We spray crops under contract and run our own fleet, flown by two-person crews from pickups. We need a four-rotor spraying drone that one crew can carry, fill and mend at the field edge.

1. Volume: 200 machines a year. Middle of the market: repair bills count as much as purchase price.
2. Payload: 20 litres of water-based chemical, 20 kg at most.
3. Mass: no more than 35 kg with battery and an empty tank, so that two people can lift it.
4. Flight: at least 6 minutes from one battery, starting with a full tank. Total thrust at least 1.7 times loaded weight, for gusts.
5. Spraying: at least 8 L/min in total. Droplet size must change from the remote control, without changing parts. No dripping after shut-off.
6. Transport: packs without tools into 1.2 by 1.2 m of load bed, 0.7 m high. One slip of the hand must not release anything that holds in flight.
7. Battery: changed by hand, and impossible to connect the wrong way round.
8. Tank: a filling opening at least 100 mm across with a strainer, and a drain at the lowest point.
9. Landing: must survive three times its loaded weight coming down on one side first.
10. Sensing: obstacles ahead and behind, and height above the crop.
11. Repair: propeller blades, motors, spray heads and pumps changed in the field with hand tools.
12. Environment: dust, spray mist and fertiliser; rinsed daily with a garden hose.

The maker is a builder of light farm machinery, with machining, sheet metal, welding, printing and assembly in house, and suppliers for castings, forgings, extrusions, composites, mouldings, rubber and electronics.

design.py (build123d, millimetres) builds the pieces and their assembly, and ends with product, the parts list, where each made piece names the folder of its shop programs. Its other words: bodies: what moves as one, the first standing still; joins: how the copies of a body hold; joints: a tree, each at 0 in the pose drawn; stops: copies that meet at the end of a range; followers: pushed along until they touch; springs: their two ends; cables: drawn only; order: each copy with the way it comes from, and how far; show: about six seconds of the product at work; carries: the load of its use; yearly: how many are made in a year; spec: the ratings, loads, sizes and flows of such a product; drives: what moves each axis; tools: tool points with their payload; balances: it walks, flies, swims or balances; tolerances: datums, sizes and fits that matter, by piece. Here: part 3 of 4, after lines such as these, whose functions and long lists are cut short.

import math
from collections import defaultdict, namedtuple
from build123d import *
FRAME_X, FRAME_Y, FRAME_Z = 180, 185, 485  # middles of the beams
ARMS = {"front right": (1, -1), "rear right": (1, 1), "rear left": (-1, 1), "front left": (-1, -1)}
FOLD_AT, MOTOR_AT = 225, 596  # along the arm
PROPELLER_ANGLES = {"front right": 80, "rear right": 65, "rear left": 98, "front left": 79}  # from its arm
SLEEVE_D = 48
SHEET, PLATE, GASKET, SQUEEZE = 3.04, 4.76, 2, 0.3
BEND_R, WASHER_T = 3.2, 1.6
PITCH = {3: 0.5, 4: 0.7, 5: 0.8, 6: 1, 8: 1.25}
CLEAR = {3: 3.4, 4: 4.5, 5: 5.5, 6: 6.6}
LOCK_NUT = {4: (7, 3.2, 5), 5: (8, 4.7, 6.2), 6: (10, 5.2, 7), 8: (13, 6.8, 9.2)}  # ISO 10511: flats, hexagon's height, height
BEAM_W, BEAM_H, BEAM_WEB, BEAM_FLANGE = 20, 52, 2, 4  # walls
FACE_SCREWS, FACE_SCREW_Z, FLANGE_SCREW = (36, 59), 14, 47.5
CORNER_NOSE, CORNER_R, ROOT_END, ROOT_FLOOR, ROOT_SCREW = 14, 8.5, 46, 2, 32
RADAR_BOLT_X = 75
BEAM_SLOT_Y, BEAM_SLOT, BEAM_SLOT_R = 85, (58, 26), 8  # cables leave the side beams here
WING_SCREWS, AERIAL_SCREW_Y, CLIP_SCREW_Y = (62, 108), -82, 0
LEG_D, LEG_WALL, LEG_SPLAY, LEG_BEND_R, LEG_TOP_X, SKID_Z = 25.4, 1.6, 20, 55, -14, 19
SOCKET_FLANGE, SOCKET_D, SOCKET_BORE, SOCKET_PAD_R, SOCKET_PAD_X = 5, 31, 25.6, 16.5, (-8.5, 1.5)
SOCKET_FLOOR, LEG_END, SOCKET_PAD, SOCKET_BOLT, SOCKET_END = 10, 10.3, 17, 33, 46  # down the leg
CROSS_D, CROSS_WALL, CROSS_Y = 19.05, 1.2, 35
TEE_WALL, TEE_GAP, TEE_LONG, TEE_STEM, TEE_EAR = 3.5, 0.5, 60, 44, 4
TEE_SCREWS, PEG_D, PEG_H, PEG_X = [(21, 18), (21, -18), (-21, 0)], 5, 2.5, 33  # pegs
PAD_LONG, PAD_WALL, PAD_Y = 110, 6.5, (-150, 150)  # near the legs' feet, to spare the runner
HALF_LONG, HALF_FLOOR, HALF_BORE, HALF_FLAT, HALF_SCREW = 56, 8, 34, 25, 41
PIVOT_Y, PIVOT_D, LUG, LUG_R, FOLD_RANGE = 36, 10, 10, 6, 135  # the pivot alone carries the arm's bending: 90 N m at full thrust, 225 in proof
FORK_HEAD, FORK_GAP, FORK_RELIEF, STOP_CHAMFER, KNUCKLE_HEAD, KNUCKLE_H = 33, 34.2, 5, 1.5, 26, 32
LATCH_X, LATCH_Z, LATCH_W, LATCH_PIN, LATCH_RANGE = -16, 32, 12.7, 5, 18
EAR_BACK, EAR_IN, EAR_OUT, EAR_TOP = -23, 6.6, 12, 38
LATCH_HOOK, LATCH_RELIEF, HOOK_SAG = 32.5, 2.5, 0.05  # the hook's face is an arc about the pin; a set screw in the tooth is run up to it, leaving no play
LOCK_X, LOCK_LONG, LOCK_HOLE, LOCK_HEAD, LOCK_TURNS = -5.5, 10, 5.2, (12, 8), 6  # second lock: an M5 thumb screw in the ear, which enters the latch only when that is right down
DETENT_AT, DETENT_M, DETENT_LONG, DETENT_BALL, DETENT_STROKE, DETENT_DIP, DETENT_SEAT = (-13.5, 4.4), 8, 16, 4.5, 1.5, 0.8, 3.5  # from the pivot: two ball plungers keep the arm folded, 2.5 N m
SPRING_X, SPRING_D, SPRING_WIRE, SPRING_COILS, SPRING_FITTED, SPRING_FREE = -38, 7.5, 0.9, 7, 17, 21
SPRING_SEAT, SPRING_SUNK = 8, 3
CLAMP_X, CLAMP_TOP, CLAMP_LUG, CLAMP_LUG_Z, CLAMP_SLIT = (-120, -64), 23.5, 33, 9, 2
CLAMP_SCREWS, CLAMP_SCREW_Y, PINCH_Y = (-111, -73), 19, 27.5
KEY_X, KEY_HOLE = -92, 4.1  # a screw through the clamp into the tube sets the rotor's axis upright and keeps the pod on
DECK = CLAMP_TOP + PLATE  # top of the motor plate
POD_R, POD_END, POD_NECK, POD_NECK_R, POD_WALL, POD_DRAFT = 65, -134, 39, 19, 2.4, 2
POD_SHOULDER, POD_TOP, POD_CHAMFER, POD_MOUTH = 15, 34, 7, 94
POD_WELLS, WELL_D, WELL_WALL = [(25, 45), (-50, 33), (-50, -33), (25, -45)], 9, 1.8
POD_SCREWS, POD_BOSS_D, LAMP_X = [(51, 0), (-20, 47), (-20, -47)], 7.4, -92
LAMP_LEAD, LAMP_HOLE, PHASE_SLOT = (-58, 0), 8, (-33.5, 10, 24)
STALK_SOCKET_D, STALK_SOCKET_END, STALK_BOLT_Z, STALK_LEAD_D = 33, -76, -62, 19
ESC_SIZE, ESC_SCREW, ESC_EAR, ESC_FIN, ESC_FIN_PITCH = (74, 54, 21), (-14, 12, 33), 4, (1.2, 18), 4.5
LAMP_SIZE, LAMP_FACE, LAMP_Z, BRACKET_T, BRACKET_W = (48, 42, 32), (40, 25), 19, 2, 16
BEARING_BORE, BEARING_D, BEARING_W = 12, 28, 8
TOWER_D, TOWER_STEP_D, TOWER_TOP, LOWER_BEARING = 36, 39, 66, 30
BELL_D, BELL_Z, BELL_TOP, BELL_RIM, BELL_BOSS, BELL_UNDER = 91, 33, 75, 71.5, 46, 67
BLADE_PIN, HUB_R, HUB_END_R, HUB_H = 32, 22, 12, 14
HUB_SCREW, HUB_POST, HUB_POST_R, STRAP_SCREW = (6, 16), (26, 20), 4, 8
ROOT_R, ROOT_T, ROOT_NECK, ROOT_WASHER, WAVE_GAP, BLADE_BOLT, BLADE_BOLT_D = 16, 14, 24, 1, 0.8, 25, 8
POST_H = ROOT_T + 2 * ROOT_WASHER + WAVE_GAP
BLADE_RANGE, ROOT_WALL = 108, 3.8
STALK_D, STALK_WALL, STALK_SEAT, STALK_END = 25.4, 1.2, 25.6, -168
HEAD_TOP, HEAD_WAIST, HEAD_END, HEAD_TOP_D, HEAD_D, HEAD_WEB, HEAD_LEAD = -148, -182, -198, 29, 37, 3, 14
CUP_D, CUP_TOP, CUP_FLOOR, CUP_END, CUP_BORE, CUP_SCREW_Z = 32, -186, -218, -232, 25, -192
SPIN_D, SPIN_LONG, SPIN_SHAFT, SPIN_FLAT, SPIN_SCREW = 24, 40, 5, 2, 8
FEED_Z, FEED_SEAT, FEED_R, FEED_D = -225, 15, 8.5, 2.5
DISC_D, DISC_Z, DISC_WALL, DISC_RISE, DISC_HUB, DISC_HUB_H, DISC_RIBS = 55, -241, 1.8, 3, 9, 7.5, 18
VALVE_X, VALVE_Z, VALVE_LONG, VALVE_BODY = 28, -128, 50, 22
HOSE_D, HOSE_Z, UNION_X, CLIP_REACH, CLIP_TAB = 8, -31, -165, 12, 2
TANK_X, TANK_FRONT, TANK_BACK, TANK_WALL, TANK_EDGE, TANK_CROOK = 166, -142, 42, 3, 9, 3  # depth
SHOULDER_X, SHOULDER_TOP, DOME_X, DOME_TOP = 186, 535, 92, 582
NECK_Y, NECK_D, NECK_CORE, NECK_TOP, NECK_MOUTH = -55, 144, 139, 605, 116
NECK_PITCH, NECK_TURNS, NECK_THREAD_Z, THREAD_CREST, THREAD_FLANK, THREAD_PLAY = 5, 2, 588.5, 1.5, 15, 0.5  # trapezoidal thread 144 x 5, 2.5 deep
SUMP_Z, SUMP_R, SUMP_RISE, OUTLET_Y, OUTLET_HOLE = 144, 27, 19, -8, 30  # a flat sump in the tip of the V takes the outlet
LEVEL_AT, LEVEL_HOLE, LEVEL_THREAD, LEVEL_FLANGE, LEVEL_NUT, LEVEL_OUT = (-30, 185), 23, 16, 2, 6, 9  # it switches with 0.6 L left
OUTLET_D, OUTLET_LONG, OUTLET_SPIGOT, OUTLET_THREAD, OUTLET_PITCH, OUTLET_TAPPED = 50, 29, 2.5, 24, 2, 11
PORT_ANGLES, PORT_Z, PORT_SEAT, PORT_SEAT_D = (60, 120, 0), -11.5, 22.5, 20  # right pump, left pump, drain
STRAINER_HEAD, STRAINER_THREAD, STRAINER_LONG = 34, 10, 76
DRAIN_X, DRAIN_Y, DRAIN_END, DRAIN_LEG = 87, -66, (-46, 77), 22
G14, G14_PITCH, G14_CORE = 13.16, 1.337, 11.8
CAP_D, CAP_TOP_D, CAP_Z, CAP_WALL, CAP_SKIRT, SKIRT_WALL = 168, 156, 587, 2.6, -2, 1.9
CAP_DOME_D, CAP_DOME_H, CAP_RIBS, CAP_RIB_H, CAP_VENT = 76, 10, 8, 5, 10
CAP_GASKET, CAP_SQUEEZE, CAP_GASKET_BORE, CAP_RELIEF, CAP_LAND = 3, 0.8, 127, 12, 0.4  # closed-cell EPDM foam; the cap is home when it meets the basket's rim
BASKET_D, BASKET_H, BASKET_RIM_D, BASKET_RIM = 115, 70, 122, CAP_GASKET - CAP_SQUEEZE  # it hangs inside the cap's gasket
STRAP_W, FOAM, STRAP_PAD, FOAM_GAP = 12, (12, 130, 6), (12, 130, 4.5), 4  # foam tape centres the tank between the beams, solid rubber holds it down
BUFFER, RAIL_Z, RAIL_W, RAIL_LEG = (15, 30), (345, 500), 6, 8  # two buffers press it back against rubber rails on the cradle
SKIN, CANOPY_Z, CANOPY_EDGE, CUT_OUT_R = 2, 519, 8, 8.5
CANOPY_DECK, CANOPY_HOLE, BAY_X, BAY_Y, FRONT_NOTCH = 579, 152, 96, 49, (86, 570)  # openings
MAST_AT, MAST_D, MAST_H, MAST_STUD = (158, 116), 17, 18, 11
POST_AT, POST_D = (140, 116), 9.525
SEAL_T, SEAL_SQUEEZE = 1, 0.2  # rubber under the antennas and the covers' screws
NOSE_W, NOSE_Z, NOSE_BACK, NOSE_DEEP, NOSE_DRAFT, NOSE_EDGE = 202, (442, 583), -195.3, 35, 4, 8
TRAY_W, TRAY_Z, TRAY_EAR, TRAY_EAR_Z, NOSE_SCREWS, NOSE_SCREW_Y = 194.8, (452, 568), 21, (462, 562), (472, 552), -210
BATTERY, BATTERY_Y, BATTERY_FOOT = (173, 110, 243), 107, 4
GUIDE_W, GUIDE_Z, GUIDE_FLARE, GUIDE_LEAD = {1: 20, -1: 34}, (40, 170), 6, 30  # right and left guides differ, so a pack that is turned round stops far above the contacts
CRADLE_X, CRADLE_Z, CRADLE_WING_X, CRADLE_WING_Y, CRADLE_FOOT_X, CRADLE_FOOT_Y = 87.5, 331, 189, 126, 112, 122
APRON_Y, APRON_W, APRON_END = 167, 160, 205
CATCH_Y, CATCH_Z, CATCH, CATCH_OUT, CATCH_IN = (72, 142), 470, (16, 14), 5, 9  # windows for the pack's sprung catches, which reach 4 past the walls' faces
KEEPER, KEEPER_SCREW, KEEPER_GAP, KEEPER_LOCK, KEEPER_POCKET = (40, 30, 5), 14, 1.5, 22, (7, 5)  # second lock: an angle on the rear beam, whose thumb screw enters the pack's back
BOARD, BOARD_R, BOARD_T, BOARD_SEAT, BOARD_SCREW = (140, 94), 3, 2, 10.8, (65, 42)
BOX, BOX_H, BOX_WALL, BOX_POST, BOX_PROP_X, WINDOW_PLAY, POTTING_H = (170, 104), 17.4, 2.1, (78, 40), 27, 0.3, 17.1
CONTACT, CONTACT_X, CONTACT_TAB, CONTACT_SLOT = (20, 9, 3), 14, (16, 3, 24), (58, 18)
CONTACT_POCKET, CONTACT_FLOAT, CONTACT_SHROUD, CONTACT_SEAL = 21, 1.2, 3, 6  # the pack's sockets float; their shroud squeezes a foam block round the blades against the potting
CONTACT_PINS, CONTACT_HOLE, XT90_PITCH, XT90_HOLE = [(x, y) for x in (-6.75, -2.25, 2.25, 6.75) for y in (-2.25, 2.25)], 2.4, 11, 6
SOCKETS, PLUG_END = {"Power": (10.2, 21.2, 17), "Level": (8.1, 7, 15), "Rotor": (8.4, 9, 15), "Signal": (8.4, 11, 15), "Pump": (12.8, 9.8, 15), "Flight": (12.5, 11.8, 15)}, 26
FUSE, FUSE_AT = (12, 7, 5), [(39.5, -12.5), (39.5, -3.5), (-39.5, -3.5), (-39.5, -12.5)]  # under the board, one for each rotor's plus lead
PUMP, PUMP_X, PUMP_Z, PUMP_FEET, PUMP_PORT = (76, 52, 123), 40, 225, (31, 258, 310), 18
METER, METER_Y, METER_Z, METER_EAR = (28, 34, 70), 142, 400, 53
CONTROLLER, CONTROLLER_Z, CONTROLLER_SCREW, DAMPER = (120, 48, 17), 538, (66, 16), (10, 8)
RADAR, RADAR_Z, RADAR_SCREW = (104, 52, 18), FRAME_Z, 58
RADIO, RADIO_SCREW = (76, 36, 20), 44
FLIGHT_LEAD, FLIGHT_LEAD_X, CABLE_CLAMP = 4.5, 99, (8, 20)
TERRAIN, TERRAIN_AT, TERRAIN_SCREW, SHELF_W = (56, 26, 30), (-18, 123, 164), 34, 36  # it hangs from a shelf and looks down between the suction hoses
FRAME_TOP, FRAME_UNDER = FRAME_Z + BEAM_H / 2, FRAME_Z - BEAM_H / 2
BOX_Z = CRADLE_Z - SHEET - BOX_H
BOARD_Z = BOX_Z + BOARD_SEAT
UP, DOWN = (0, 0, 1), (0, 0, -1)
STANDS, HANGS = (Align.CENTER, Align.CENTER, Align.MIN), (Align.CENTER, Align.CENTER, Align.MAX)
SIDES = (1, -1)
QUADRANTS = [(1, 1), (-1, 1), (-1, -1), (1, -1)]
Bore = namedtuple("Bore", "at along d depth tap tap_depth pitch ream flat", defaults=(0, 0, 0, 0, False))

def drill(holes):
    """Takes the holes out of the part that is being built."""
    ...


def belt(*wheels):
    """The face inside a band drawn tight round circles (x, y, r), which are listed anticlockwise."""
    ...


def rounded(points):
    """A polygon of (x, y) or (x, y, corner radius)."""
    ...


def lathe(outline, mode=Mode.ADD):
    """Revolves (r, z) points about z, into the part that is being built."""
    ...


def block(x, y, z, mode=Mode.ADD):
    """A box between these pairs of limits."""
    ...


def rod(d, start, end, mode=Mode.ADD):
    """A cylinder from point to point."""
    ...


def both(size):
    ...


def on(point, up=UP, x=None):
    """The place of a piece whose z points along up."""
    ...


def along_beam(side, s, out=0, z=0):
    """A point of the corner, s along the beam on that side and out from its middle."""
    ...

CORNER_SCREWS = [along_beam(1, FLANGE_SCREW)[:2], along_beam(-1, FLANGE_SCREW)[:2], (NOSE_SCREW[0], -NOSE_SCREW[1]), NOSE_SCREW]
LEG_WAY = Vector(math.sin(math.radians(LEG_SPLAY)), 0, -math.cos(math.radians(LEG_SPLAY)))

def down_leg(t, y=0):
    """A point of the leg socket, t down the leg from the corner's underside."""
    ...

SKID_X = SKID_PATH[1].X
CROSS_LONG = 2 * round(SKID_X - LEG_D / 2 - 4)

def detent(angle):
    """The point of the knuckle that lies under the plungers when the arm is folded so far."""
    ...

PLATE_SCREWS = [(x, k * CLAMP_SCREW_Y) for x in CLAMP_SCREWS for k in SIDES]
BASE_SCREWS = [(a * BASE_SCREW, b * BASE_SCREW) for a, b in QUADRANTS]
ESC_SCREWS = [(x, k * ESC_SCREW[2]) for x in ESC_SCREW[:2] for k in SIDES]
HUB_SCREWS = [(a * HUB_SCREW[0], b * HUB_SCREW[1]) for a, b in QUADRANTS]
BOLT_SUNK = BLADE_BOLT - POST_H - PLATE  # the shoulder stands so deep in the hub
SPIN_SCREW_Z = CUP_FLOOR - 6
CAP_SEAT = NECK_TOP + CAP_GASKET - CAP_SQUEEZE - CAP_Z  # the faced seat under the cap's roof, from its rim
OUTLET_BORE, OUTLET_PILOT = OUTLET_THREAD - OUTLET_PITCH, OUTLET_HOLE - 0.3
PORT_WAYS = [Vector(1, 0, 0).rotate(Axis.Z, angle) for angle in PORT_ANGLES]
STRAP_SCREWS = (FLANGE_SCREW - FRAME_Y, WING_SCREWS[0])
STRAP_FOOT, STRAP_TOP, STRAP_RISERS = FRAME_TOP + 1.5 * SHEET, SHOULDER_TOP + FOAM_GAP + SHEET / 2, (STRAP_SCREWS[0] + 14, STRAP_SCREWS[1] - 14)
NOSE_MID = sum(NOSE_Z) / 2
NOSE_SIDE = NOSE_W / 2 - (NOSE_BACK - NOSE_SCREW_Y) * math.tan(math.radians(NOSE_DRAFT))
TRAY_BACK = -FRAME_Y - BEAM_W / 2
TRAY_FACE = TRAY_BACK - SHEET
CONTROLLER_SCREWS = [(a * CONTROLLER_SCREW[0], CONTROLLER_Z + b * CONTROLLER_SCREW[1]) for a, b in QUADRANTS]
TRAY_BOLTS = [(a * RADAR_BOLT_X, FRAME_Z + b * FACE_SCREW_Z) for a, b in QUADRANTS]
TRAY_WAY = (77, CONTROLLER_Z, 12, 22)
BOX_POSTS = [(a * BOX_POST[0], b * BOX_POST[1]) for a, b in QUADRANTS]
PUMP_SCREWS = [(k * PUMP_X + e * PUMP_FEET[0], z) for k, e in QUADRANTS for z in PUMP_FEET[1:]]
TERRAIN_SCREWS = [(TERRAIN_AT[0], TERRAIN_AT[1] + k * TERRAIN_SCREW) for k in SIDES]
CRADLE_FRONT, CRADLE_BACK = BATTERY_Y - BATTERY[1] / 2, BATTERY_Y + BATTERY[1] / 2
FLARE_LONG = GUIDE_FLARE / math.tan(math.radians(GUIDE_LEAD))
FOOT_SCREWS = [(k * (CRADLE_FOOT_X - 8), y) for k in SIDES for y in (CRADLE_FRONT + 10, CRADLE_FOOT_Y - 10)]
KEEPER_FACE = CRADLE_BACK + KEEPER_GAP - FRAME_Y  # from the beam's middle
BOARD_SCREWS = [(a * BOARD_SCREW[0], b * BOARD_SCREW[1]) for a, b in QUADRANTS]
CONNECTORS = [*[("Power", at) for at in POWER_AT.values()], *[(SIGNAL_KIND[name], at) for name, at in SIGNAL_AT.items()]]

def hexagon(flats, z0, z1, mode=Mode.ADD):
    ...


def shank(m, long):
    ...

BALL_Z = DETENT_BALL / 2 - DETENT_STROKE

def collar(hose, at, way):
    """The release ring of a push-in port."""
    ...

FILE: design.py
def make_cable_clamp():
    """Pushed onto the edge of a sheet that lies on z = 0; it grips a lead in the gap behind the tank."""
    (d, high), y = CABLE_CLAMP, (TANK_BACK - CRADLE_FRONT) / 2
    with BuildPart() as clip:
        block(both(d), (y, 10), (-1.5, SHEET + 1.5))
        block(both(d), (0, 10), (0.03, SHEET - 0.03), Mode.SUBTRACT)
        rod(d, (0, y, -1.5), (0, y, high - 1.5))
        rod(FLIGHT_LEAD, (0, y, -1.5), (0, y, high), Mode.SUBTRACT)
        block(both(FLIGHT_LEAD - 1.5), (y, y - d), (-1.5, high), Mode.SUBTRACT)
    return clip.part


def make_push_in_fitting():
    with BuildPart() as fitting:
        lathe([(0, -7), (G14 / 2 - 0.8, -7), (G14 / 2, -6.2), (G14 / 2, 0), (8.4, 0), (8.4, 21), (0, 21)])
        hexagon(17, 0, 5.5)
        lathe([(0, -7), (3.75, -7), (3.75, 3), (5.1, 3), (5.1, 21), (0, 21)], Mode.SUBTRACT)
        collar(10, (0, 0, 21), UP)
    return fitting.part


def make_drain_valve():
    with BuildPart() as valve:
        lathe([(5.1, -24), (8.4, -24), (8.4, -9), (10, -8), (10, 8), (8.4, 9), (8.4, 24), (5.1, 24)])
        rod(10, (8, 0, 0), (15, 0, 0))
        block((15, 19), both(22), both(6))
        for k in SIDES:
            collar(10, (0, 0, k * 24), (0, 0, k))
    return valve.part


def make_strainer():
    """A hexagon plug that carries the mesh up into the tank; a cage under its collar opens to the ports."""
    r, floor, top = OUTLET_BORE / 2 - 0.1, GASKET - SQUEEZE + OUTLET_LONG + OUTLET_SPIGOT, STRAINER_LONG
    with BuildPart() as strainer:
        lathe([(0, -2), (STRAINER_HEAD / 2, -2), (STRAINER_HEAD / 2, 0), (OUTLET_THREAD / 2, 0), (OUTLET_THREAD / 2, STRAINER_THREAD - 1), (r, STRAINER_THREAD), (r, floor), (r - 1, top), (0, top)])
        hexagon(24, -7, -2)
        lathe([(0, STRAINER_THREAD + 2), (r - 2, STRAINER_THREAD + 2), (r - 2, top - 1), (0, top - 1)], Mode.SUBTRACT)
        for z, high, wide, count in ((STRAINER_THREAD + 2, 13, 8, 6), (floor, top - floor - 3, 3.4, 10)):
            with BuildSketch(Plane.XY.offset(z)):
                with PolarLocations(r - 1, count):
                    Rectangle(5, wide)
            extrude(amount=high, mode=Mode.SUBTRACT)
    return strainer.part


def make_filler_basket():
    r = BASKET_D / 2
    with BuildPart() as basket:
        lathe([(0, -BASKET_H), (r - 8, -BASKET_H), (r, 0), (BASKET_RIM_D / 2, 0), (BASKET_RIM_D / 2, BASKET_RIM), (r - 1, BASKET_RIM), (r - 9, 1 - BASKET_H), (0, 1 - BASKET_H)])
        with BuildSketch(Plane.XY.offset(-BASKET_H)):
            with PolarLocations(30, 8):
                SlotOverall(30, 8)
        extrude(amount=1, mode=Mode.SUBTRACT)
    return basket.part


def make_level_switch():
    """It goes in from outside; its nut draws the collar against the seal, which swells behind the wall."""
    with BuildPart() as switch:
        lathe([(0, -62), (7, -62), (7, -28), (4, -26), (4, -18), (11, -15), (11, -12), (LEVEL_THREAD / 2, -12), (LEVEL_THREAD / 2, LEVEL_OUT), (0, LEVEL_OUT)])
    return switch.part


def make_level_seal():
    r, bore = LEVEL_HOLE / 2 + 0.4, LEVEL_THREAD / 2 - 0.1
    with BuildPart() as seal:
        lathe([(bore, -12), (11, -12), (r + 0.6, -TANK_WALL - 2), (r, -TANK_WALL), (r, 0), (15, 0), (15, LEVEL_FLANGE + SQUEEZE), (bore, LEVEL_FLANGE + SQUEEZE)])
    return seal.part


def make_level_nut():
    with BuildPart() as nut:
        hexagon(22, 0, LEVEL_NUT)
        rod(LEVEL_THREAD, (0, 0, 0), (0, 0, LEVEL_NUT), Mode.SUBTRACT)
    return nut.part


DRAIN_FROM, DRAIN_TO = Vector(DRAIN_X, DRAIN_Y, SUMP_Z + PORT_Z), Vector(DRAIN_END[0], DRAIN_Y, DRAIN_END[1])
DRAIN_D, DRAIN_BORE, DRAIN_STOP = 10.3, 7, 6


def make_drain_hose():
    """From the outlet's side port round to the elbow, level and lower than the tank's floor."""
    corners = [(PORT_SEAT + 3, OUTLET_Y, DRAIN_FROM.Z), (DRAIN_X, OUTLET_Y, DRAIN_FROM.Z), DRAIN_FROM + Vector(0, DRAIN_STOP, 0)]
    with BuildPart() as hose:
        with BuildLine() as path:
            FilletPolyline(*corners, radius=32)
        with BuildSketch(Plane(corners[0], z_dir=(1, 0, 0))):
            Circle(DRAIN_D / 2)
            Circle(DRAIN_BORE / 2, mode=Mode.SUBTRACT)
        sweep(path=path.line)
    return hose.part


def make_drain_elbow():
    """Its legs lie along x and z."""
    with BuildPart() as elbow:
        Box(17.4, 17.4, 17.4)
        fillet(elbow.edges(), 4)
        for way in (Vector(1, 0, 0), Vector(UP)):
            rod(16.8, (0, 0, 0), way * DRAIN_LEG)
            collar(10, way * DRAIN_LEG, way)
        for way in (Vector(1, 0, 0), Vector(UP)):
            rod(10.2, way * DRAIN_STOP, way * DRAIN_LEG, Mode.SUBTRACT)
            rod(DRAIN_BORE, way * -4, way * DRAIN_STOP, Mode.SUBTRACT)
    return elbow.part


FOOT_T, EAR_T = 5, 6 - SHEET  # an M3 x 6 screw through an ear ends flush with the sheet


def make_pump():
    """Its back lies on y = 0; the motor is above the head, and the ports point down, the inlet at -x."""
    wide, deep, high = PUMP
    with BuildPart() as pump:
        with BuildSketch():
            with Locations((0, deep / 2)):
                RectangleRounded(deep, deep, 6)
        extrude(amount=46)
        rod(deep - 4, (0, deep / 2, 46), (0, deep / 2, high))
        chamfer(pump.faces().sort_by(Axis.Z)[-1].edges(), 3)
        block(both(wide - 2), (0, FOOT_T), (PUMP_FEET[1] - PUMP_Z - 7, PUMP_FEET[2] - PUMP_Z + 7))
        for k, hose in zip(SIDES, (HOSE_D, 10)):
            rod(15, (k * PUMP_PORT, deep / 2, 0), (k * PUMP_PORT, deep / 2, -12))
            rod(hose + 0.2, (k * PUMP_PORT, deep / 2, 6), (k * PUMP_PORT, deep / 2, -12), Mode.SUBTRACT)
        rod(24.2, (0, deep / 2, 54), (0, deep / 2, high - 10), Mode.SUBTRACT)
        rod(6.06, (0, deep / 2, 54), (0, deep / 2, high), Mode.SUBTRACT)
        drill([Bore((k * PUMP_FEET[0], 0, z - PUMP_Z), (0, 1, 0), CLEAR[4], FOOT_T + 1, flat=True) for k in SIDES for z in PUMP_FEET[1:]])
    return pump.part


def make_pump_rotor():
    with BuildPart() as rotor:
        rod(24, (0, PUMP[1] / 2, 54.05), (0, PUMP[1] / 2, PUMP[2] - 10.05))
        rod(6, (0, PUMP[1] / 2, PUMP[2] - 11), (0, PUMP[1] / 2, PUMP[2] - 1))
    return rotor.part


def make_flowmeter():
    """Its back lies on x = 0: one inlet below, two outlets above."""
    deep, wide, high = METER
    with BuildPart() as meter:
        block((0, deep), both(wide), both(high))
        fillet(meter.edges().filter_by(Axis.X), 5)
        block((0, EAR_T), both(14), both(2 * METER_EAR + 12))
        rod(14, (deep - 7.5, 0, -high / 2), (deep - 7.5, 0, -high / 2 - 12))
        for k in SIDES:
            rod(14, (deep, k * 8, 22), (deep + 10, k * 8, 22))
        drill([Bore((0, 0, k * METER_EAR), (1, 0, 0), CLEAR[3], EAR_T + 1, flat=True) for k in SIDES])
    return meter.part


def cased(size, screws, ear, m, fins=0):
    """An electronic unit in its case, standing on z = 0, with ears for its screws."""
    long, wide, high = size
    with BuildPart() as unit:
        with BuildSketch():
            RectangleRounded(long, wide, 4)
        extrude(amount=high)
        chamfer(unit.faces().sort_by(Axis.Z)[-1].edges(), 1.5)
        for x, y in screws:
            extrude(belt((x, y, m + 1), (math.copysign(long / 2 - 6, x), y, m + 1)), ear)
            rod(CLEAR[m], (x, y, 0), (x, y, ear), Mode.SUBTRACT)
        for k in range(fins):
            x = 7 * (k - (fins - 1) / 2)
            block((x - 2, x + 2), both(wide), (high - 4, high), Mode.SUBTRACT)
    return unit.part


def make_flight_controller():
    return cased(CONTROLLER, [(a * CONTROLLER_SCREW[0], b * CONTROLLER_SCREW[1]) for a, b in QUADRANTS], 3, 3, 14)


def make_front_radar():
    return cased(RADAR, [(k * RADAR_SCREW, 0) for k in SIDES], EAR_T, 3)


def make_rear_radar():
    return cased((2 * RADAR_BOLT_X - 14, *RADAR[1:]), [(a * RADAR_BOLT_X, b * FACE_SCREW_Z) for a, b in QUADRANTS], SHEET, 4)


def make_terrain_radar():
    return cased(TERRAIN, [(k * TERRAIN_SCREW, 0) for k in SIDES], EAR_T, 3)


def make_radio():
    return cased(RADIO, [(k * RADIO_SCREW, 0) for k in SIDES], EAR_T, 3, 8)


def make_damper():
    d, high = DAMPER
    with BuildPart() as damper:
        lathe([*shank(3, 4), (d / 2, 0), (d / 2, high), (1.5, high), (1.5, high - 4), (0, high - 4)])
    return damper.part


def make_mast():
    with BuildPart() as mast:
        lathe([*shank(6, MAST_STUD), (MAST_D / 2, 0), (MAST_D / 2 - 0.7, MAST_H, 2), (0, MAST_H)])
    return mast.part


AERIAL_FOOT, AERIAL_ROOT, AERIAL_WAY = 4, Vector(13, 0, -16), Vector(math.cos(math.radians(35)), 0, -math.sin(math.radians(35)))


def make_aerial():
    """Hangs from z = 0 and points outward and down."""
    with BuildPart() as aerial:
        block((-7, 14), both(16), (0, -AERIAL_FOOT))
        block((6, 14), both(16), (0, -18))
        add(on(AERIAL_ROOT, AERIAL_WAY) * Solid.revolve(Plane.XZ * rounded([(0, 0), (9, 0), (12, 16), (12, 56, 6), (0, 56)]), 360, Axis.Z))
        rod(CLEAR[4], (0, 0, 0), (0, 0, -AERIAL_FOOT), Mode.SUBTRACT)
    return aerial.part


CATCH_W, CATCH_H = CATCH[0] - 4, CATCH[1] - 2
CATCH_PLACES = [Pos(a * BATTERY[0] / 2, b * (BATTERY_Y - CATCH_Y[0]), CATCH_Z - CRADLE_Z + CATCH[1] / 2 - 0.2) * Rot(0, 0, 90 - 90 * a) for a, b in QUADRANTS]


def make_battery():
    """Stands at z = 0 on rubber feet, which take up the cradle's tolerance."""
    wide, deep, high = BATTERY
    top = BATTERY_FOOT + high
    with BuildPart() as battery:
        block(both(wide), both(deep), (BATTERY_FOOT, top))
        fillet(battery.edges().filter_by(Axis.Z), 6)
        chamfer(battery.faces().sort_by(Axis.Z)[-1].edges(), 3)
        block(both(110), both(60), (top - 22, top), Mode.SUBTRACT)
        block(both(124), both(18), (top - 2, top + 10))  # handle
        rod(14, (70, 30, top), (70, 30, top + 1.5))  # switch
        lock_z = FRAME_TOP + KEEPER_LOCK - CRADLE_Z
        rod(KEEPER_POCKET[0], (0, deep / 2 - KEEPER_POCKET[1], lock_z), (0, deep / 2, lock_z), Mode.SUBTRACT)
        block(*map(both, CONTACT_SLOT), (BATTERY_FOOT - CONTACT_SHROUD, BATTERY_FOOT))
        for side, slot in GUIDE_W.items():
            edge = [(slot / 2 - GUIDE_FLARE, GUIDE_Z[0]), (slot / 2 - 0.3, GUIDE_Z[0] + FLARE_LONG), (slot / 2 - 0.3, GUIDE_Z[1])]
            extrude(Plane.YZ * rounded([(k * y, z) for k in SIDES for y, z in edge[::k]]), wide / 2 + CATCH_OUT, dir=(side, 0, 0))
            block([side * CONTACT_X + x for x in both(CONTACT_TAB[0] + 2 * CONTACT_FLOAT)], both(CONTACT_TAB[1]), (0, CONTACT_POCKET), Mode.SUBTRACT)
        for (a, b), place in zip(QUADRANTS, CATCH_PLACES):
            rod(18, (a * 58, b * 36, 0), (a * 58, b * 36, BATTERY_FOOT))
            with Locations(place * Pos(0, 0, 0.05)):
                Box(CATCH_IN + CATCH_OUT, CATCH_W + 0.1, CATCH_H + 0.1, align=(Align.MAX, Align.CENTER, Align.MAX), mode=Mode.SUBTRACT)
    return battery.part


def make_battery_catch():
    """A sprung bolt of the pack: the wall pushes it in by its ramp, and lifting the handle draws it in."""
    with BuildPart() as catch:
        extrude(Plane.XZ * rounded([(-CATCH_IN, 0), (CATCH_OUT, 0), (CATCH_OUT, -2), (0, -CATCH_H), (-CATCH_IN, -CATCH_H)]), CATCH_W / 2, both=True)
    return catch.part


def make_battery_contact():
    with BuildPart() as contact:
        Box(*CONTACT, align=STANDS)
        with Locations((0, 0, CONTACT[2])):
            Box(*CONTACT_TAB, align=STANDS)
        chamfer(contact.faces().sort_by(Axis.Z)[-1].edges(), 0.8)
        for x, y in CONTACT_PINS:
            rod(CONTACT_HOLE - 0.3, (x, y, 0), (x, y, -BOARD_T - 1))
    return contact.part


def keyed(wide, long):
    """A connector's outline, with two corners cut so that it goes in one way only."""
    return rounded([(-wide / 2, -long / 2), (wide / 2, -long / 2), (wide / 2, long / 2 - 1.5), (wide / 2 - 1.5, long / 2), (1.5 - wide / 2, long / 2), (-wide / 2, long / 2 - 1.5)])


def make_socket(wide, long, high):
    with BuildPart() as socket:
        extrude(keyed(wide, long), high)
        extrude(Pos(0, 0, high) * keyed(wide - 2, long - 2), -7, mode=Mode.SUBTRACT)
    return socket.part


def make_lead_plug(wide, long, high):
    with BuildPart() as plug:
        extrude(Pos(0, 0, high) * keyed(wide, long), PLUG_END - high)
        extrude(Pos(0, 0, high) * keyed(wide - 1.94, long - 1.94), -6.5)
    return plug.part


# ---------------------------------------------------------------- where each copy goes, and in which order
PLACES, BODIES = defaultdict(list), defaultdict(list, frame=[])
ORDER, JOINS, JOINTS, STOPS, FOLLOWERS, DRIVES, SPRINGS, CABLES = [], [], [], [], [], [], [], []
HERE = Location()

def point(base, p):
    return [round(v, 3) for v in (base * Location(tuple(Vector(p)))).position]


def heading(base, way):
    return [round(v, 5) for v in ((base * Location(tuple(Vector(way)))).position - base.position).normalized()]


class Bench:
    """A list of assembly steps, with the frame that its sizes are given in and the body that its pieces move with."""

    def __init__(self, base=HERE, body="frame", steps=None):
        self.base, self.body, self.steps = base, body, [] if steps is None else steps

    def copy(self, piece, place=HERE, body=None):
        PLACES[piece].append(self.base * place)
        BODIES[body or self.body].append(name := f"{piece}-{len(PLACES[piece])}")
        return name

    def step(self, names, way=None, travel=60, **words):
        self.steps.append({"put": names, **({"from": heading(self.base, way), "travel": travel} if way else {}), **words})

    def put(self, piece, place=HERE, way=None, travel=60, body=None, **words):
        self.step([name := self.copy(piece, place, body)], way, travel, **words)
        return name

    def unit(self, parts, way=None, travel=60):
        """The pieces (name, place, body) of one bought unit, which go in together."""
        self.step(names := [self.copy(*part) for part in parts], way, travel)
        return names

    def screws(self, piece, seats, up=UP, travel=None):
        travel = travel or (float(piece.rpartition("x")[2]) + 2 if "x" in piece else 12)
        self.step(names := [self.copy(piece, on(seat, up)) for seat in seats], up, travel)
        return names

    def bolts(self, piece, nut, seats, up, grip):
        self.screws(piece, seats, up)
        self.screws(nut, [Vector(seat) - Vector(up) * grip for seat in seats], tuple(-Vector(up)))

    def grommet(self, piece, wall, at, up=UP, x=None):
        JOINS.append([self.put(piece, on(at, up, x), up, 10), wall, "press"])

    def add(self, name, group, way=None, travel=60, **words):
        self.steps.append({"group": name, "steps": group.steps})
        self.step([f"@{name}"], way, travel, **words)

    def joint(self, name, parent, at, axis, kind="hinge", **words):
        JOINTS.append({"name": name, "type": kind, "on": parent, "moves": name, "at": point(self.base, at), "axis": heading(self.base, axis), **words})


def lifted(places, z):
    return [(x, y, z) for x, y in places]


def arm_frame(arm):
    sx, sy = ARMS[arm]
    return Pos(sx * FRAME_X, sy * FRAME_Y, FRAME_Z) * Rot(0, 0, math.degrees(math.atan2(sy, sx)))


def beam_side(arm):
    """The side of its corner on which the side beam lies."""
    return -ARMS[arm][0] * ARMS[arm][1]


OUT, IN, FORWARD, BACK = (1, 0, 0), (-1, 0, 0), (0, -1, 0), (0, 1, 0)
main = Bench(steps=ORDER)


def build_frame():
    corners, rear = {}, Bench()
    for bench, sy in ((main, -1), (rear, 1)):
        bench.put("Cross beam", Pos(0, sy * FRAME_Y, FRAME_Z) * Rot(0, 0, 90 + 90 * sy))
        for arm in (a for a in ARMS if ARMS[a][1] == sy):
            corners[arm] = bench.put("Corner", arm_frame(arm), (ARMS[arm][0], 0, 0))
    for sx in SIDES:
        beam = main.put("Side beam", on((sx * FRAME_X, 0, FRAME_Z), (0, 0, sx), BACK), BACK)
        main.grommet("Beam grommet", beam, (sx * (FRAME_X - BEAM_W / 2 + BEAM_WEB), BEAM_SLOT_Y, FRAME_Z), (-sx, 0, 0), BACK)
        JOINS.append([main.put("Foam pad", on((sx * (FRAME_X - BEAM_W / 2), sum(STRAP_RISERS) / 2, FRAME_Z), (-sx, 0, 0), UP), (-sx, 0, 0), 20), beam, "glue"])
    main.add("rear end", rear, BACK)
    for arm in ARMS:
        at = Bench(arm_frame(arm), steps=ORDER)
        for k in SIDES:
            at.screws("Button screw M5x12", [along_beam(k, s, BEAM_W / 2, e * FACE_SCREW_Z) for s in FACE_SCREWS for e in SIDES], along_beam(k, 0, 1))
        at.put("Gusset", Pos(0, 0, BEAM_H / 2), UP, 20)
        at.screws("Button screw M5x12", lifted(CORNER_SCREWS[2:], BEAM_H / 2 + SHEET))
        at.screws("Button screw M5x16", [along_beam(k, FLANGE_SCREW, 0, BEAM_H / 2 + SHEET) for k in SIDES if ARMS[arm][1] > 0 or k != beam_side(arm)])
    return corners


def build_landing_gear():
    skids = {}
    for sx in SIDES:
        side, arms = Bench(), [a for a in ARMS if ARMS[a][0] == sx]
        skids[sx] = side.put("Skid frame", Rot(0, 0, 90 - 90 * sx))
        for y in PAD_Y:
            JOINS.append([side.put("Skid pad", on((sx * SKID_X, y - PAD_LONG / 2, SKID_Z), BACK), along=skids[sx]), skids[sx], "press"])
        for arm in arms:
            at = Bench(arm_frame(arm) * Pos(0, 0, -BEAM_H / 2), steps=side.steps)
            at.put("Leg socket", HERE, tuple(-LEG_WAY), 45)
            at.bolts("Button screw M5x40", "Lock nut M5", [down_leg(SOCKET_BOLT, SOCKET_D / 2)], BACK, SOCKET_D)
        main.add(f"skid {'right' if sx > 0 else 'left'}", side, DOWN, 40)
        for arm in arms:
            at = Bench(arm_frame(arm), steps=ORDER)
            at.screws("Cap screw M5x20", lifted(CORNER_SCREWS[:2], -BEAM_H / 2 - SOCKET_FLANGE), DOWN)
            at.screws("Cap screw M5x16", lifted(CORNER_SCREWS[2:], -BEAM_H / 2 - SOCKET_FLANGE), DOWN)
    main.put("Cross tube", on((-CROSS_LONG / 2, CROSS_Y, SKID_Z), OUT, UP), DOWN, 40)
    for sx in SIDES:
        at = Bench(Pos(sx * SKID_X, CROSS_Y, SKID_Z) * Rot(0, 0, 90 + 90 * sx), steps=ORDER)
        at.put("Tee clamp", HERE, UP, 30)
        at.put("Tee clamp", Rot(180, 0, 0), DOWN, 30)
        at.bolts("Cap screw M4x16", "Lock nut M4", lifted(TEE_SCREWS, TEE_GAP + TEE_EAR), UP, 2 * (TEE_GAP + TEE_EAR))


def build_motor(arm, pod):
    fixed, rotor = f"{arm} arm", f"{arm} rotor"
    motor, bell, turned = Bench(pod, fixed), Bench(pod, rotor), Rot(0, 0, PROPELLER_ANGLES[arm])
    base = motor.put("Motor base")
    bearing = lambda z, way: motor.unit([("Bearing outer ring", Pos(0, 0, z)), ("Bearing inner ring", Pos(0, 0, z), rotor)], way, 20)
    rings = [bearing(LOWER_BEARING, DOWN)]
    motor.put("Bearing spacer", Pos(0, 0, LOWER_BEARING + BEARING_W), UP, 40, rotor)
    rings.append(bearing(TOWER_TOP - BEARING_W, UP))
    stator = motor.put("Stator", HERE, UP, 40)
    drum = bell.put("Motor bell", turned)
    magnets, shaft = bell.put("Magnet ring", HERE, DOWN, 40), bell.put("Motor shaft", HERE, UP)
    bell.put("Spacer ring", Pos(0, 0, TOWER_TOP), DOWN, 45)
    motor.add(f"{arm} bell", bell, UP)
    clip = motor.put("Circlip", Pos(0, 0, LOWER_BEARING - 1), DOWN, 10, rotor)
    JOINS.extend([[stator, base, "glue"], [magnets, drum, "glue"], [shaft, drum, "press"], [clip, shaft, "snap"], *[[outer, base, "press"] for outer, _ in rings], *[[inner, shaft, "press"] for _, inner in rings]])
    motor.joint(rotor, fixed, (0, 0, BELL_TOP), UP)
    DRIVES.append({"joint": rotor, "by": [stator, magnets], "rated": 6, "peak": 11, "speed": 3300 * 6})  # hover takes 5.8 N m at 2,170 rpm; 11 N m gives 1.9 times the loaded weight
    return motor


def spin(arm):
    return ARMS[arm][0] * ARMS[arm][1]


def build_propeller(arm, pod):
    rotor = f"{arm} rotor"
    prop = Bench(pod * Pos(0, 0, BELL_TOP) * Rot(0, 0, PROPELLER_ANGLES[arm]), rotor)
    hub = prop.put("Propeller hub")
    for k, tag in zip(SIDES, "AB"):
        pin, body = Pos(k * BLADE_PIN, 0, HUB_H) * Rot(0, 0, 90 - 90 * k), f"{arm} blade {tag}"
        prop.put("Blade washer", pin, UP, 20)
        vane = prop.put("Blade ccw" if spin(arm) > 0 else "Blade cw", pin * Pos(0, 0, ROOT_WASHER + ROOT_T / 2), UP, 30, body)
        JOINS.append([prop.put("Blade bush", pin * Pos(0, 0, ROOT_WASHER), UP, 20, body), vane, "glue"])
        washer = prop.put("Blade washer", pin * Pos(0, 0, ROOT_WASHER + ROOT_T), UP, 20)
        prop.put("Wave washer", pin * Pos(0, 0, 2 * ROOT_WASHER + ROOT_T), UP, 20)
        prop.joint(body, rotor, pin.position, UP, range=[-BLADE_RANGE, BLADE_RANGE], holds_by=[washer, vane])
    prop.put("Hub strap", Pos(0, 0, HUB_H + POST_H), UP, 20)
    prop.screws("Cap screw M4x12", [(k * STRAP_SCREW, 0, HUB_H + POST_H + PLATE) for k in SIDES])
    prop.screws("Blade bolt", [(k * BLADE_PIN, 0, HUB_H - BOLT_SUNK) for k in SIDES], travel=35)
    at = Bench(prop.base, rotor, ORDER)
    at.add(f"{arm} propeller", prop, UP, 30)
    at.screws("Cap screw M4x22", lifted(HUB_SCREWS, HUB_H))


def build_atomizer(arm, pod):
    fixed, disc = f"{arm} arm", f"{arm} disc"
    cup, stalk, floor = Bench(pod, fixed), Bench(pod, fixed), Pos(0, 0, CUP_FLOOR)
    cup.put("Feed cup")
    motor = cup.unit([("Atomizer motor", floor), ("Atomizer rotor", floor, disc)], UP)
    cup.screws("Cap screw M3x10", [(0, k * SPIN_SCREW, SPIN_SCREW_Z) for k in SIDES], DOWN, 20)
    cup.put("Elbow", on((FEED_SEAT, 0, FEED_Z), OUT, UP), OUT, 20)
    cup.put("Spray disc", Pos(0, 0, DISC_Z), DOWN, 15, disc)
    Bench(pod, disc, cup.steps).screws("Button screw M3x8", [(0, 0, DISC_Z)], DOWN)
    cup.joint(disc, fixed, (0, 0, DISC_Z), UP)
    DRIVES.append({"joint": disc, "by": motor, "rated": 0.03, "peak": 0.06, "speed": 16000 * 6})
    head = stalk.put("Atomizer head")
    stalk.grommet("Head grommet", head, (0, 0, STALK_END - HEAD_WEB))
    pipe = stalk.put("Stalk", Pos(0, 0, STALK_END), UP, 30)
    middle = VALVE_X, 0, VALVE_Z
    valve, *_ = stalk.unit([("Check valve", Pos(0, 0, VALVE_Z)), ("Valve inlet", on(middle)), ("Valve outlet", on(middle, DOWN))], UP, 120)
    JOINS.extend([[pipe, head, "glue"], [valve, pipe, "clamp"]])
    stalk.add(f"{arm} feed cup", cup, DOWN, 30)
    for k in SIDES:
        stalk.screws("Button screw M3x6", [(0, k * HEAD_D / 2, CUP_SCREW_Z)], (0, k, 0))
    return stalk


def build_outer_arm(arm, fold, pod):
    body = f"{arm} arm"
    outer, mount, bowl = Bench(fold, body), Bench(pod, body), Bench(pod, body)
    knuckle = outer.put("Knuckle")
    for k in SIDES:
        JOINS.append([outer.put("Pivot bush", on((0, PIVOT_Y, k * KNUCKLE_H / 2), (0, 0, k)), (0, 0, k), 20), knuckle, "press"])
    seat, = outer.screws("Set screw M5x10", [(LATCH_X + LATCH_HOOK - HOOK_SAG - 10, 0, LATCH_Z)], IN)
    JOINS.append([outer.put("Lead clamp", on((0, 0, 0), OUT, (0, beam_side(arm), 0)), OUT), knuckle, "press"])
    pipe = outer.put("Outer tube", on((HALF_FLOOR, 0, 0), OUT, DOWN), OUT)
    for k in SIDES:
        outer.screws("Button screw M4x6", [(HALF_SCREW, k * SLEEVE_D / 2, 0)], (0, k, 0))
    plate = mount.put("Motor plate", Pos(0, 0, CLAMP_TOP))
    mount.grommet("Phase grommet", plate, (PHASE_SLOT[0], 0, CLAMP_TOP), UP, OUT)
    mount.grommet("Lamp grommet", plate, (*LAMP_LEAD, CLAMP_TOP))
    clamp = mount.put("Tube clamp", HERE, DOWN, 20)
    mount.screws("Button screw M5x12", lifted(PLATE_SCREWS, DECK))
    mount.put("Pod top", HERE, UP, 50)
    mount.screws("Button screw M3x10", lifted(POD_SCREWS, POD_TOP))
    mount.add(f"{arm} motor", build_motor(arm, pod), UP, 30)
    mount.screws("Cap screw M4x10", lifted(BASE_SCREWS, CLAMP_TOP), DOWN)
    mount.put("Rotor controller", Pos(0, 0, CLAMP_TOP), DOWN, 40)
    mount.screws("Cap screw M4x8", lifted(ESC_SCREWS, CLAMP_TOP - ESC_EAR), DOWN)
    if ARMS[arm][1] > 0:
        lamp = Bench(pod * Pos(LAMP_X, 0, POD_TOP) * Rot(0, 0, -45 if ARMS[arm][0] > 0 else -135), body, mount.steps)
        lamp.put("Lamp bracket", HERE, UP, 20)
        lamp.screws("Button screw M4x12", [(0, 0, BRACKET_T)])
        JOINS.append([*lamp.unit([("Lamp", HERE), ("Lamp lens", HERE)], UP, 30), "glue"])  # as the lamp is bought
        for k in SIDES:
            lamp.screws("Button screw M3x6", [(k * (LAMP_SIZE[0] / 2 + BRACKET_T), 0, LAMP_Z)], (k, 0, 0))
    else:
        mount.screws("Button screw M4x10", [(LAMP_X, 0, POD_TOP)])
        JOINS.append([mount.put("Blanking plug", Pos(*LAMP_LEAD, POD_TOP), UP, 10), f"Pod top-{len(PLACES['Pod top'])}", "press"])
    at = Bench(pod, body, outer.steps)
    clip = at.put("Union clip", Pos(UNION_X - 6, 0, 0), OUT, 130)
    JOINS.extend([[clip, pipe, "clamp"], [clip, at.put("Hose union", on((UNION_X, 0, HOSE_Z), OUT), OUT, 30), "clamp"]])
    at.add(f"{arm} mount", mount, OUT, 90)
    at.screws("Button screw M4x6", [(KEY_X, 0, -CLAMP_TOP)], DOWN)
    at.screws("Cap screw M5x16", [(x, PINCH_Y, -CLAMP_LUG_Z) for x in CLAMP_SCREWS], DOWN)
    JOINS.extend([[pipe, knuckle, "glue"], [clamp, pipe, "clamp"]])
    bowl.put("Pod bowl")
    bowl.add(f"{arm} atomizer", build_atomizer(arm, pod), DOWN, 45)
    half = (STALK_SOCKET_D - 1) / 2 + (STALK_BOLT_Z + 3.8 - STALK_SOCKET_END) * math.tan(math.radians(1))
    bowl.bolts("Button screw M4x40", "Lock nut M4", [(0, half, STALK_BOLT_Z)], BACK, 2 * half)
    at.add(f"{arm} bowl", bowl, DOWN, 80)
    at.screws("Button screw M4x8", lifted(POD_WELLS, CLAMP_TOP - POD_WALL), DOWN, 75)
    return outer, knuckle, seat


def build_arm(arm, corner):
    root = arm_frame(arm)
    fold, pod = root * Pos(FOLD_AT, 0, 0), root * Pos(MOTOR_AT, 0, 0)
    inner, at = Bench(root, steps=ORDER), Bench(fold, steps=ORDER)
    pipe = inner.put("Inner tube", on((ROOT_FLOOR, 0, 0), OUT, DOWN), OUT)
    fork = at.put("Fork", HERE, OUT)
    JOINS.extend([[pipe, corner, "glue"], [pipe, fork, "glue"], [at.put("Lead guide", on((0, 0, 0), IN), OUT, 20), fork, "glue"]])
    for k in SIDES:
        inner.screws("Button screw M4x6", [(x, k * SLEEVE_D / 2, 0) for x in (ROOT_SCREW, FOLD_AT - HALF_SCREW)], (0, k, 0))
    at.put("Hose clip", on((-HALF_SCREW, 0, -HALF_FLAT), DOWN, IN), DOWN, 20)
    at.screws("Button screw M4x6", [(-HALF_SCREW, 0, -HALF_FLAT - CLIP_TAB)], DOWN)
    outer, knuckle, seat = build_outer_arm(arm, fold, pod)
    at.add(f"{arm} outer arm", outer, OUT, 40)
    at.put("Pivot screw", Pos(0, PIVOT_Y, -HALF_FLAT), UP, 70)
    at.put("Washer M8", on((0, PIVOT_Y, -HALF_FLAT), DOWN), DOWN, 15)
    at.screws("Lock nut M8", [(0, PIVOT_Y, -HALF_FLAT - WASHER_T)], DOWN, 14)
    foot, lever = (SPRING_X, 0, HALF_FLAT - SPRING_SUNK), f"{arm} latch"
    spring = at.put("Latch spring", Pos(foot), UP, 20)
    latch = at.put("Latch", on((LATCH_X, 0, LATCH_Z), FORWARD, OUT), UP, 30, lever)
    JOINS.append([at.put("Latch pin", on((LATCH_X, -EAR_OUT, LATCH_Z), BACK), FORWARD, 30), fork, "press"])
    SPRINGS.append({"copy": spring, "from": ["frame", point(fold, foot)], "to": [lever, point(fold, Vector(foot) + Vector(0, 0, SPRING_FITTED))]})
    lock = Bench(fold * on((LOCK_X, -EAR_OUT, LATCH_Z), FORWARD), f"{arm} lock", ORDER)
    lock.put("Lock screw", HERE, UP, LOCK_LONG + 2)
    lock.joint(lock.body, "frame", (0, 0, 0), UP, "screw", pitch=PITCH[5], range=[0, 360 * math.ceil(LOCK_LONG / PITCH[5])], comes_out=True)
    unlocked = {lock.body: 360 * LOCK_TURNS}
    for k, end in zip(SIDES, ("upper", "lower")):
        nose, name = Bench(fold * on((*detent(0), k * (KNUCKLE_H / 2 + DETENT_STROKE - DETENT_DIP)), (0, 0, k)), steps=ORDER), f"{arm} {end} detent"
        _, ball = nose.unit([("Detent plunger", HERE), ("Detent ball", HERE, name)], UP, 12)
        nose.joint(name, "frame", (0, 0, BALL_Z), UP, "slide", range=[0, DETENT_STROKE])
        FOLLOWERS.append({"joint": name, "between": [ball, knuckle], "toward": -1})
    at.joint(lever, "frame", (LATCH_X, 0, LATCH_Z), FORWARD, range=[0, LATCH_RANGE], after=unlocked)
    JOINTS.insert(0, JOINTS.pop())
    at.joint(f"{arm} arm", "frame", (0, PIVOT_Y, 0), UP, range=[0, FOLD_RANGE], holds_by=[latch, seat], after={**unlocked, lever: LATCH_RANGE, **stowed(arm)})
    JOINTS.insert(0, JOINTS.pop())
    STOPS.extend([*[{"joint": lever, "at": angle, "between": [latch, fork]} for angle in (0, LATCH_RANGE)],
                  *[{"joint": f"{arm} arm", "at": angle, "between": [knuckle, fork]} for angle in (0, FOLD_RANGE)]])


def stowed(arm):
    """The hub across its arm, and both blades laid back along it."""
    return {f"{arm} rotor": 90 - PROPELLER_ANGLES[arm], f"{arm} blade A": 84, f"{arm} blade B": -84}


OUTLET = Pos(0, OUTLET_Y, SUMP_Z)
OUTLET_PORTS = [OUTLET * on(way * PORT_SEAT + Vector(0, 0, PORT_Z), way, way.cross(Vector(UP))) for way in PORT_WAYS]


def build_tank():
    bench, sensor = Bench(), Bench(on((LEVEL_AT[0], TANK_BACK, LEVEL_AT[1]), BACK))
    tank = bench.put("Tank")
    JOINS.append([bench.put("Outlet", OUTLET, DOWN, 30), tank, "weld"])
    bench.put("Outlet gasket", OUTLET * on((0, 0, SQUEEZE / 2 - OUTLET_LONG), DOWN), DOWN, 20)
    bench.put("Strainer", OUTLET * Pos(0, 0, SQUEEZE - GASKET - OUTLET_LONG), DOWN, STRAINER_LONG + 4)
    fittings = [bench.put("Push-in fitting", port, way, 20) for port, way in zip(OUTLET_PORTS, PORT_WAYS)]
    switch, seal = sensor.put("Level switch"), sensor.put("Level seal", HERE, UP, 25)
    sensor.put("Level nut", Pos(0, 0, LEVEL_FLANGE), UP, 15)
    bench.add("level sensor", sensor, BACK, 70)
    JOINS.extend([[seal, switch, "press"], [seal, tank, "press"]])
    main.add("tank", bench, UP, 480)
    for arm in (a for a in ARMS if ARMS[a][1] < 0):
        x = ARMS[arm][0] * FRAME_X
        strap = Bench()
        bar = strap.put("Tank strap", Pos(x, 0, 0))
        JOINS.append([strap.put("Strap pad", on((x, sum(STRAP_RISERS) / 2, SHOULDER_TOP + FOAM_GAP), DOWN, OUT), DOWN, 30), bar, "glue"])
        main.add(f"{arm} strap", strap, UP, 40)
        main.screws("Button screw M5x20", [(x, STRAP_SCREWS[0], FRAME_TOP + 2 * SHEET)])
        main.screws("Cap screw M4x12", [(x, STRAP_SCREWS[1], FRAME_TOP + 2 * SHEET)])
    way = (DRAIN_TO - DRAIN_FROM).normalized()
    hose, elbow = main.put("Drain hose", HERE, OUT, 24), main.put("Drain elbow", on(DRAIN_FROM, way, BACK), FORWARD, 24)
    tail = main.put("Drain tail", on(DRAIN_FROM + way * DRAIN_STOP, way), way, 24)
    valve = main.put("Drain valve", on((DRAIN_FROM + DRAIN_TO) / 2, way, FORWARD), way, 110)
    JOINS.extend([*pair, "press"] for pair in ((hose, fittings[-1]), (elbow, hose), (tail, elbow), (valve, tail)))


def socket_place(at):
    return on((at[0], BATTERY_Y + at[1], BOARD_Z), DOWN, IN)


def build_bay():
    bay, box, cells = Bench(), Bench(), Bench()
    board = cells.put("Distribution board", on((0, BATTERY_Y, BOARD_Z + BOARD_T), DOWN, IN))
    for k in SIDES:
        JOINS.append([cells.put("Battery contact", Pos(k * CONTACT_X, BATTERY_Y, BOARD_Z + BOARD_T), UP, 20), board, "solder"])
    sockets = [(kind, at, cells.put(f"{kind} socket", socket_place(at), DOWN, 20)) for kind, at in CONNECTORS]
    JOINS.extend([cells.put("Rotor fuse", socket_place(at), DOWN, 20), board, "solder"] for at in FUSE_AT)
    tub = box.put("Board cover", Pos(0, BATTERY_Y, BOX_Z))
    box.add("board", cells, UP, 40)
    box.screws("Tapping screw 2.9x9.5", [(x, BATTERY_Y + y, BOARD_Z + BOARD_T) for x, y in BOARD_SCREWS])
    potting = box.put("Potting", Pos(0, BATTERY_Y, BOX_Z), in_place="poured")
    floor = bay.put("Cradle floor")
    JOINS.extend([nut, floor, "press"] for nut in bay.screws("Press nut", [(x, APRON_Y, z) for x, z in PUMP_SCREWS], FORWARD, 4))
    bay.add("board in its cover", box, DOWN, 30)
    bay.screws("Tapping screw 4.2x13", [(x, BATTERY_Y + y, CRADLE_Z) for x, y in BOX_POSTS])
    JOINS.extend([[potting, tub, "glue"], [bay.put("Contact seal", Pos(0, BATTERY_Y, BOX_Z + POTTING_H), UP, 30), potting, "glue"]])
    for kind, at, socket in sockets:
        JOINS.extend([[socket, board, "solder"], [bay.put(f"{kind} plug", socket_place(at), DOWN, 15), socket, "press"]])
    bay.put("Terrain radar", on(TERRAIN_AT, DOWN, BACK), DOWN, 20)
    bay.screws("Button screw M3x6", lifted(TERRAIN_SCREWS, TERRAIN_AT[2] - EAR_T), DOWN)
    walls = [bay.put(f"Cradle side {side}", HERE, UP, 20) for side in ("right", "left")]
    bay.bolts("Button screw M4x12", "Lock nut M4", lifted(FOOT_SCREWS, CRADLE_Z + SHEET), UP, 2 * SHEET)
    JOINS.append([bay.put("Cable clamp", Pos(FLIGHT_LEAD_X, CRADLE_FRONT, FRAME_TOP), FORWARD, 15), walls[0], "clamp"])
    for k in SIDES:
        wall = k * (CRADLE_X + SHEET)
        JOINS.append([bay.put("Tank rail", on((k * CRADLE_X, CRADLE_FRONT, sum(RAIL_Z) / 2), (0, 0, k), (k, 0, 0)), FORWARD, 20), walls[k < 0], "glue"])
        bay.put("Flowmeter", Pos(wall, METER_Y, METER_Z) * Rot(0, 0, 90 - 90 * k), (k, 0, 0), 20)
        bay.screws("Button screw M3x6", [(wall + k * EAR_T, METER_Y, METER_Z + e * METER_EAR) for e in SIDES], (k, 0, 0))
        bay.put("Canopy post", Pos(k * POST_AT[0], POST_AT[1], FRAME_TOP + SHEET), UP, 20)
        bay.screws("Button screw M5x10", [(k * POST_AT[0], POST_AT[1], FRAME_TOP)], DOWN)
    main.add("battery bay", bay, UP, 400)
    main.screws("Button screw M4x8", [(k * FRAME_X, WING_SCREWS[1], FRAME_TOP + SHEET) for k in SIDES])
    for k, side in zip(SIDES, ("right", "left")):
        place = Pos(k * PUMP_X, APRON_Y + SHEET, PUMP_Z)
        pump = main.unit([("Pump", place), ("Pump rotor", place, f"{side} pump")], BACK, 30)
        main.joint(f"{side} pump", "frame", place.position + Vector(0, PUMP[1] / 2, 80), UP)
        DRIVES.append({"joint": f"{side} pump", "by": pump, "rated": 0.15, "peak": 0.3, "speed": 3500 * 6})
        main.put("Aerial", Pos(k * FRAME_X, AERIAL_SCREW_Y, FRAME_UNDER) * Rot(0, 0, 90 - 90 * k), DOWN, 20)
        main.screws("Cap screw M4x8", [(k * FRAME_X, AERIAL_SCREW_Y, FRAME_UNDER - AERIAL_FOOT)], DOWN)
        main.put("Hose clip", on((k * FRAME_X, CLIP_SCREW_Y, FRAME_UNDER), DOWN, (0, k, 0)), DOWN, 20)
        main.screws("Button screw M4x6", [(k * FRAME_X, CLIP_SCREW_Y, FRAME_UNDER - CLIP_TAB)], DOWN)
    main.screws("Cap screw M4x12", [(x, APRON_Y + SHEET + FOOT_T, z) for x, z in PUMP_SCREWS], BACK)
    main.put("Rear radar", on((0, -TRAY_BACK, FRAME_Z), BACK, OUT), BACK, 20)
    main.bolts("Button screw M4x30", "Lock nut M4", [(x, -TRAY_FACE, z) for x, z in TRAY_BOLTS], BACK, BEAM_W + SHEET)
    main.put("Battery keeper", Pos(0, FRAME_Y, FRAME_TOP), UP, 20)
    main.screws("Button screw M4x10", [(k * KEEPER_SCREW, FRAME_Y, FRAME_TOP + KEEPER[2]) for k in SIDES])
    return walls


def build_avionics():
    tray, ear = Bench(), TRAY_FACE - DAMPER[1]
    sheet = tray.put("Avionics tray")
    for k in SIDES:
        tray.grommet("Tray grommet", sheet, (k * TRAY_WAY[0], TRAY_BACK, TRAY_WAY[1]), FORWARD, OUT)
    tray.screws("Damper", [(x, TRAY_FACE, z) for x, z in CONTROLLER_SCREWS], FORWARD)
    tray.put("Flight controller", on((0, ear, CONTROLLER_Z), FORWARD, OUT), FORWARD, 20)
    tray.screws("Button screw M3x6", [(x, ear - 3, z) for x, z in CONTROLLER_SCREWS], FORWARD)
    tray.put("Front radar", on((0, TRAY_FACE, RADAR_Z), FORWARD, OUT), FORWARD, 30)
    tray.screws("Button screw M3x6", [(k * RADAR_SCREW, TRAY_FACE - EAR_T, RADAR_Z) for k in SIDES], FORWARD)
    tray.put("Radio", on((0, TRAY_BACK, CONTROLLER_Z), BACK, OUT), BACK, 20)
    tray.screws("Button screw M3x6", [(k * RADIO_SCREW, TRAY_BACK + EAR_T, CONTROLLER_Z) for k in SIDES], BACK)
    main.add("avionics", tray, FORWARD, 40)
    for screw, places in (("Button screw M4x30", TRAY_BOLTS[:2]), ("Button screw M4x35", TRAY_BOLTS[2:])):
        main.bolts(screw, "Lock nut M4", [(x, TRAY_FACE, z) for x, z in places], FORWARD, BEAM_W + SHEET)
    main.screws("Tank buffer", [(x, TRAY_BACK + BEAM_W + LOCK_NUT[4][2], z) for x, z in TRAY_BOLTS[2:]], BACK)


def build_covers():
    hood, seal_z, head_z = Bench(), CANOPY_DECK - SEAL_SQUEEZE / 2, CANOPY_DECK + SEAL_T - SEAL_SQUEEZE
    masts, posts = ([(k * x, y) for k in SIDES] for x, y in (MAST_AT, POST_AT))
    hood.put("Canopy")
    hood.screws("Antenna seal", lifted(masts, seal_z))
    hood.screws("Satellite antenna", lifted(masts, head_z), travel=14)
    hood.screws("Lock nut M6", lifted(masts, CANOPY_DECK - SKIN), DOWN)
    main.add("canopy", hood, UP, 100)
    main.screws("Canopy washer", lifted(posts, seal_z))
    main.screws("Button screw M5x12", lifted(posts, head_z))
    main.put("Front cover", on((0, NOSE_BACK, NOSE_MID), FORWARD, OUT), FORWARD, 50)
    for k in SIDES:
        for seal, piece in ((-SEAL_SQUEEZE / 2, "Sealing washer"), (SEAL_T - SEAL_SQUEEZE, "Button screw M3x8")):
            main.screws(piece, [(k * (NOSE_SIDE + seal), NOSE_SCREW_Y, z) for z in NOSE_SCREWS], (k, 0, 0))
    JOINS.append([basket := main.put("Filler basket", Pos(0, NECK_Y, NECK_TOP), UP, 80), "Tank-1", "rests"])
    lid = Bench(Pos(0, NECK_Y, CAP_Z), "filler cap")
    cap = lid.put("Filler cap")
    JOINS.append([lid.put("Cap gasket", Pos(0, 0, CAP_SEAT - CAP_GASKET), DOWN, 30), cap, "press"])
    JOINS.append([lid.put("Vent valve", Pos(0, 0, CAP_SEAT + CAP_WALL + CAP_DOME_H), UP, 10), cap, "press"])
    main.add("cap", lid, UP, 25, lead=NECK_PITCH, at=[0, NECK_Y, CAP_Z])
    lid.joint("filler cap", "frame", (0, 0, 0), UP, "screw", pitch=NECK_PITCH, range=[0, 720], comes_out=True)
    STOPS.append({"joint": "filler cap", "at": 0, "between": [cap, basket]})


def build_battery(walls):
    pack = Bench(Pos(0, BATTERY_Y, CRADLE_Z), "battery", ORDER)
    bolts = {f"battery catch {n}": place for n, place in enumerate(CATCH_PLACES, 1)}
    battery, catch, *_ = pack.unit([("Battery", HERE), *[("Battery catch", place, name) for name, place in bolts.items()]], UP, 290)
    pack.joint("battery", "frame", (0, 0, 0), UP, "slide", range=[0, 290], comes_out=True, holds_by=[catch, walls[0]], after={"battery lock": 360 * LOCK_TURNS, **dict.fromkeys(bolts, CATCH_OUT)})
    STOPS.append({"joint": "battery", "at": 0, "between": [battery, "Cradle floor-1"]})
    for name, place in bolts.items():
        Bench(pack.base * place).joint(name, "battery", (0, 0, -CATCH_H / 2), IN, "slide", range=[0, CATCH_OUT])
    lock = Bench(on((0, FRAME_Y + KEEPER_FACE + KEEPER[2], FRAME_TOP + KEEPER_LOCK), BACK), "battery lock", ORDER)
    lock.put("Lock screw", HERE, UP, LOCK_LONG + 2)
    lock.joint(lock.body, "frame", (0, 0, 0), UP, "screw", pitch=PITCH[5], range=[0, 360 * math.ceil(LOCK_LONG / PITCH[5])], comes_out=True)


corners = build_frame()
build_landing_gear()
cradle_walls = build_bay()
build_avionics()
build_tank()
for arm in ARMS:
    build_arm(arm, corners[arm])
build_covers()
for arm in ARMS:
    build_propeller(arm, arm_frame(arm) * Pos(MOTOR_AT, 0, 0))
build_battery(cradle_walls)


# ---------------------------------------------------------------- leads and hoses
def lay(d, finish, *runs, bend=3.4):
    """A lead or hose along runs of (body, frame, corner points), each corner rounded to so many diameters."""
    corners = [(body, Vector(point(base, p))) for body, base, points in runs for p in points]
    ways = [(b - a).normalized() for (_, a), (_, b) in zip(corners, corners[1:])]
    marks = [(*corners[0], ways[0])]
    for (body, p), a, b in zip(corners[1:-1], ways, ways[1:]):
        back = bend * d * math.tan(math.radians(a.get_angle(b)) / 2)
        marks += [(body, p - a * back, a), (body, p + b * back, b)] if back > 1.5 else [(body, p, a + b)]
    marks.append((*corners[-1], ways[-1]))
    marks = [m for m, before in zip(marks, [None, *marks]) if not before or (m[1] - before[1]).dot(before[2]) > 1]
    CABLES.append({"d": d, "finish": finish, "through": [[body, point(HERE, p), heading(HERE, way)] for body, p, way in marks]})


PLUG_Z = BOARD_Z - PLUG_END
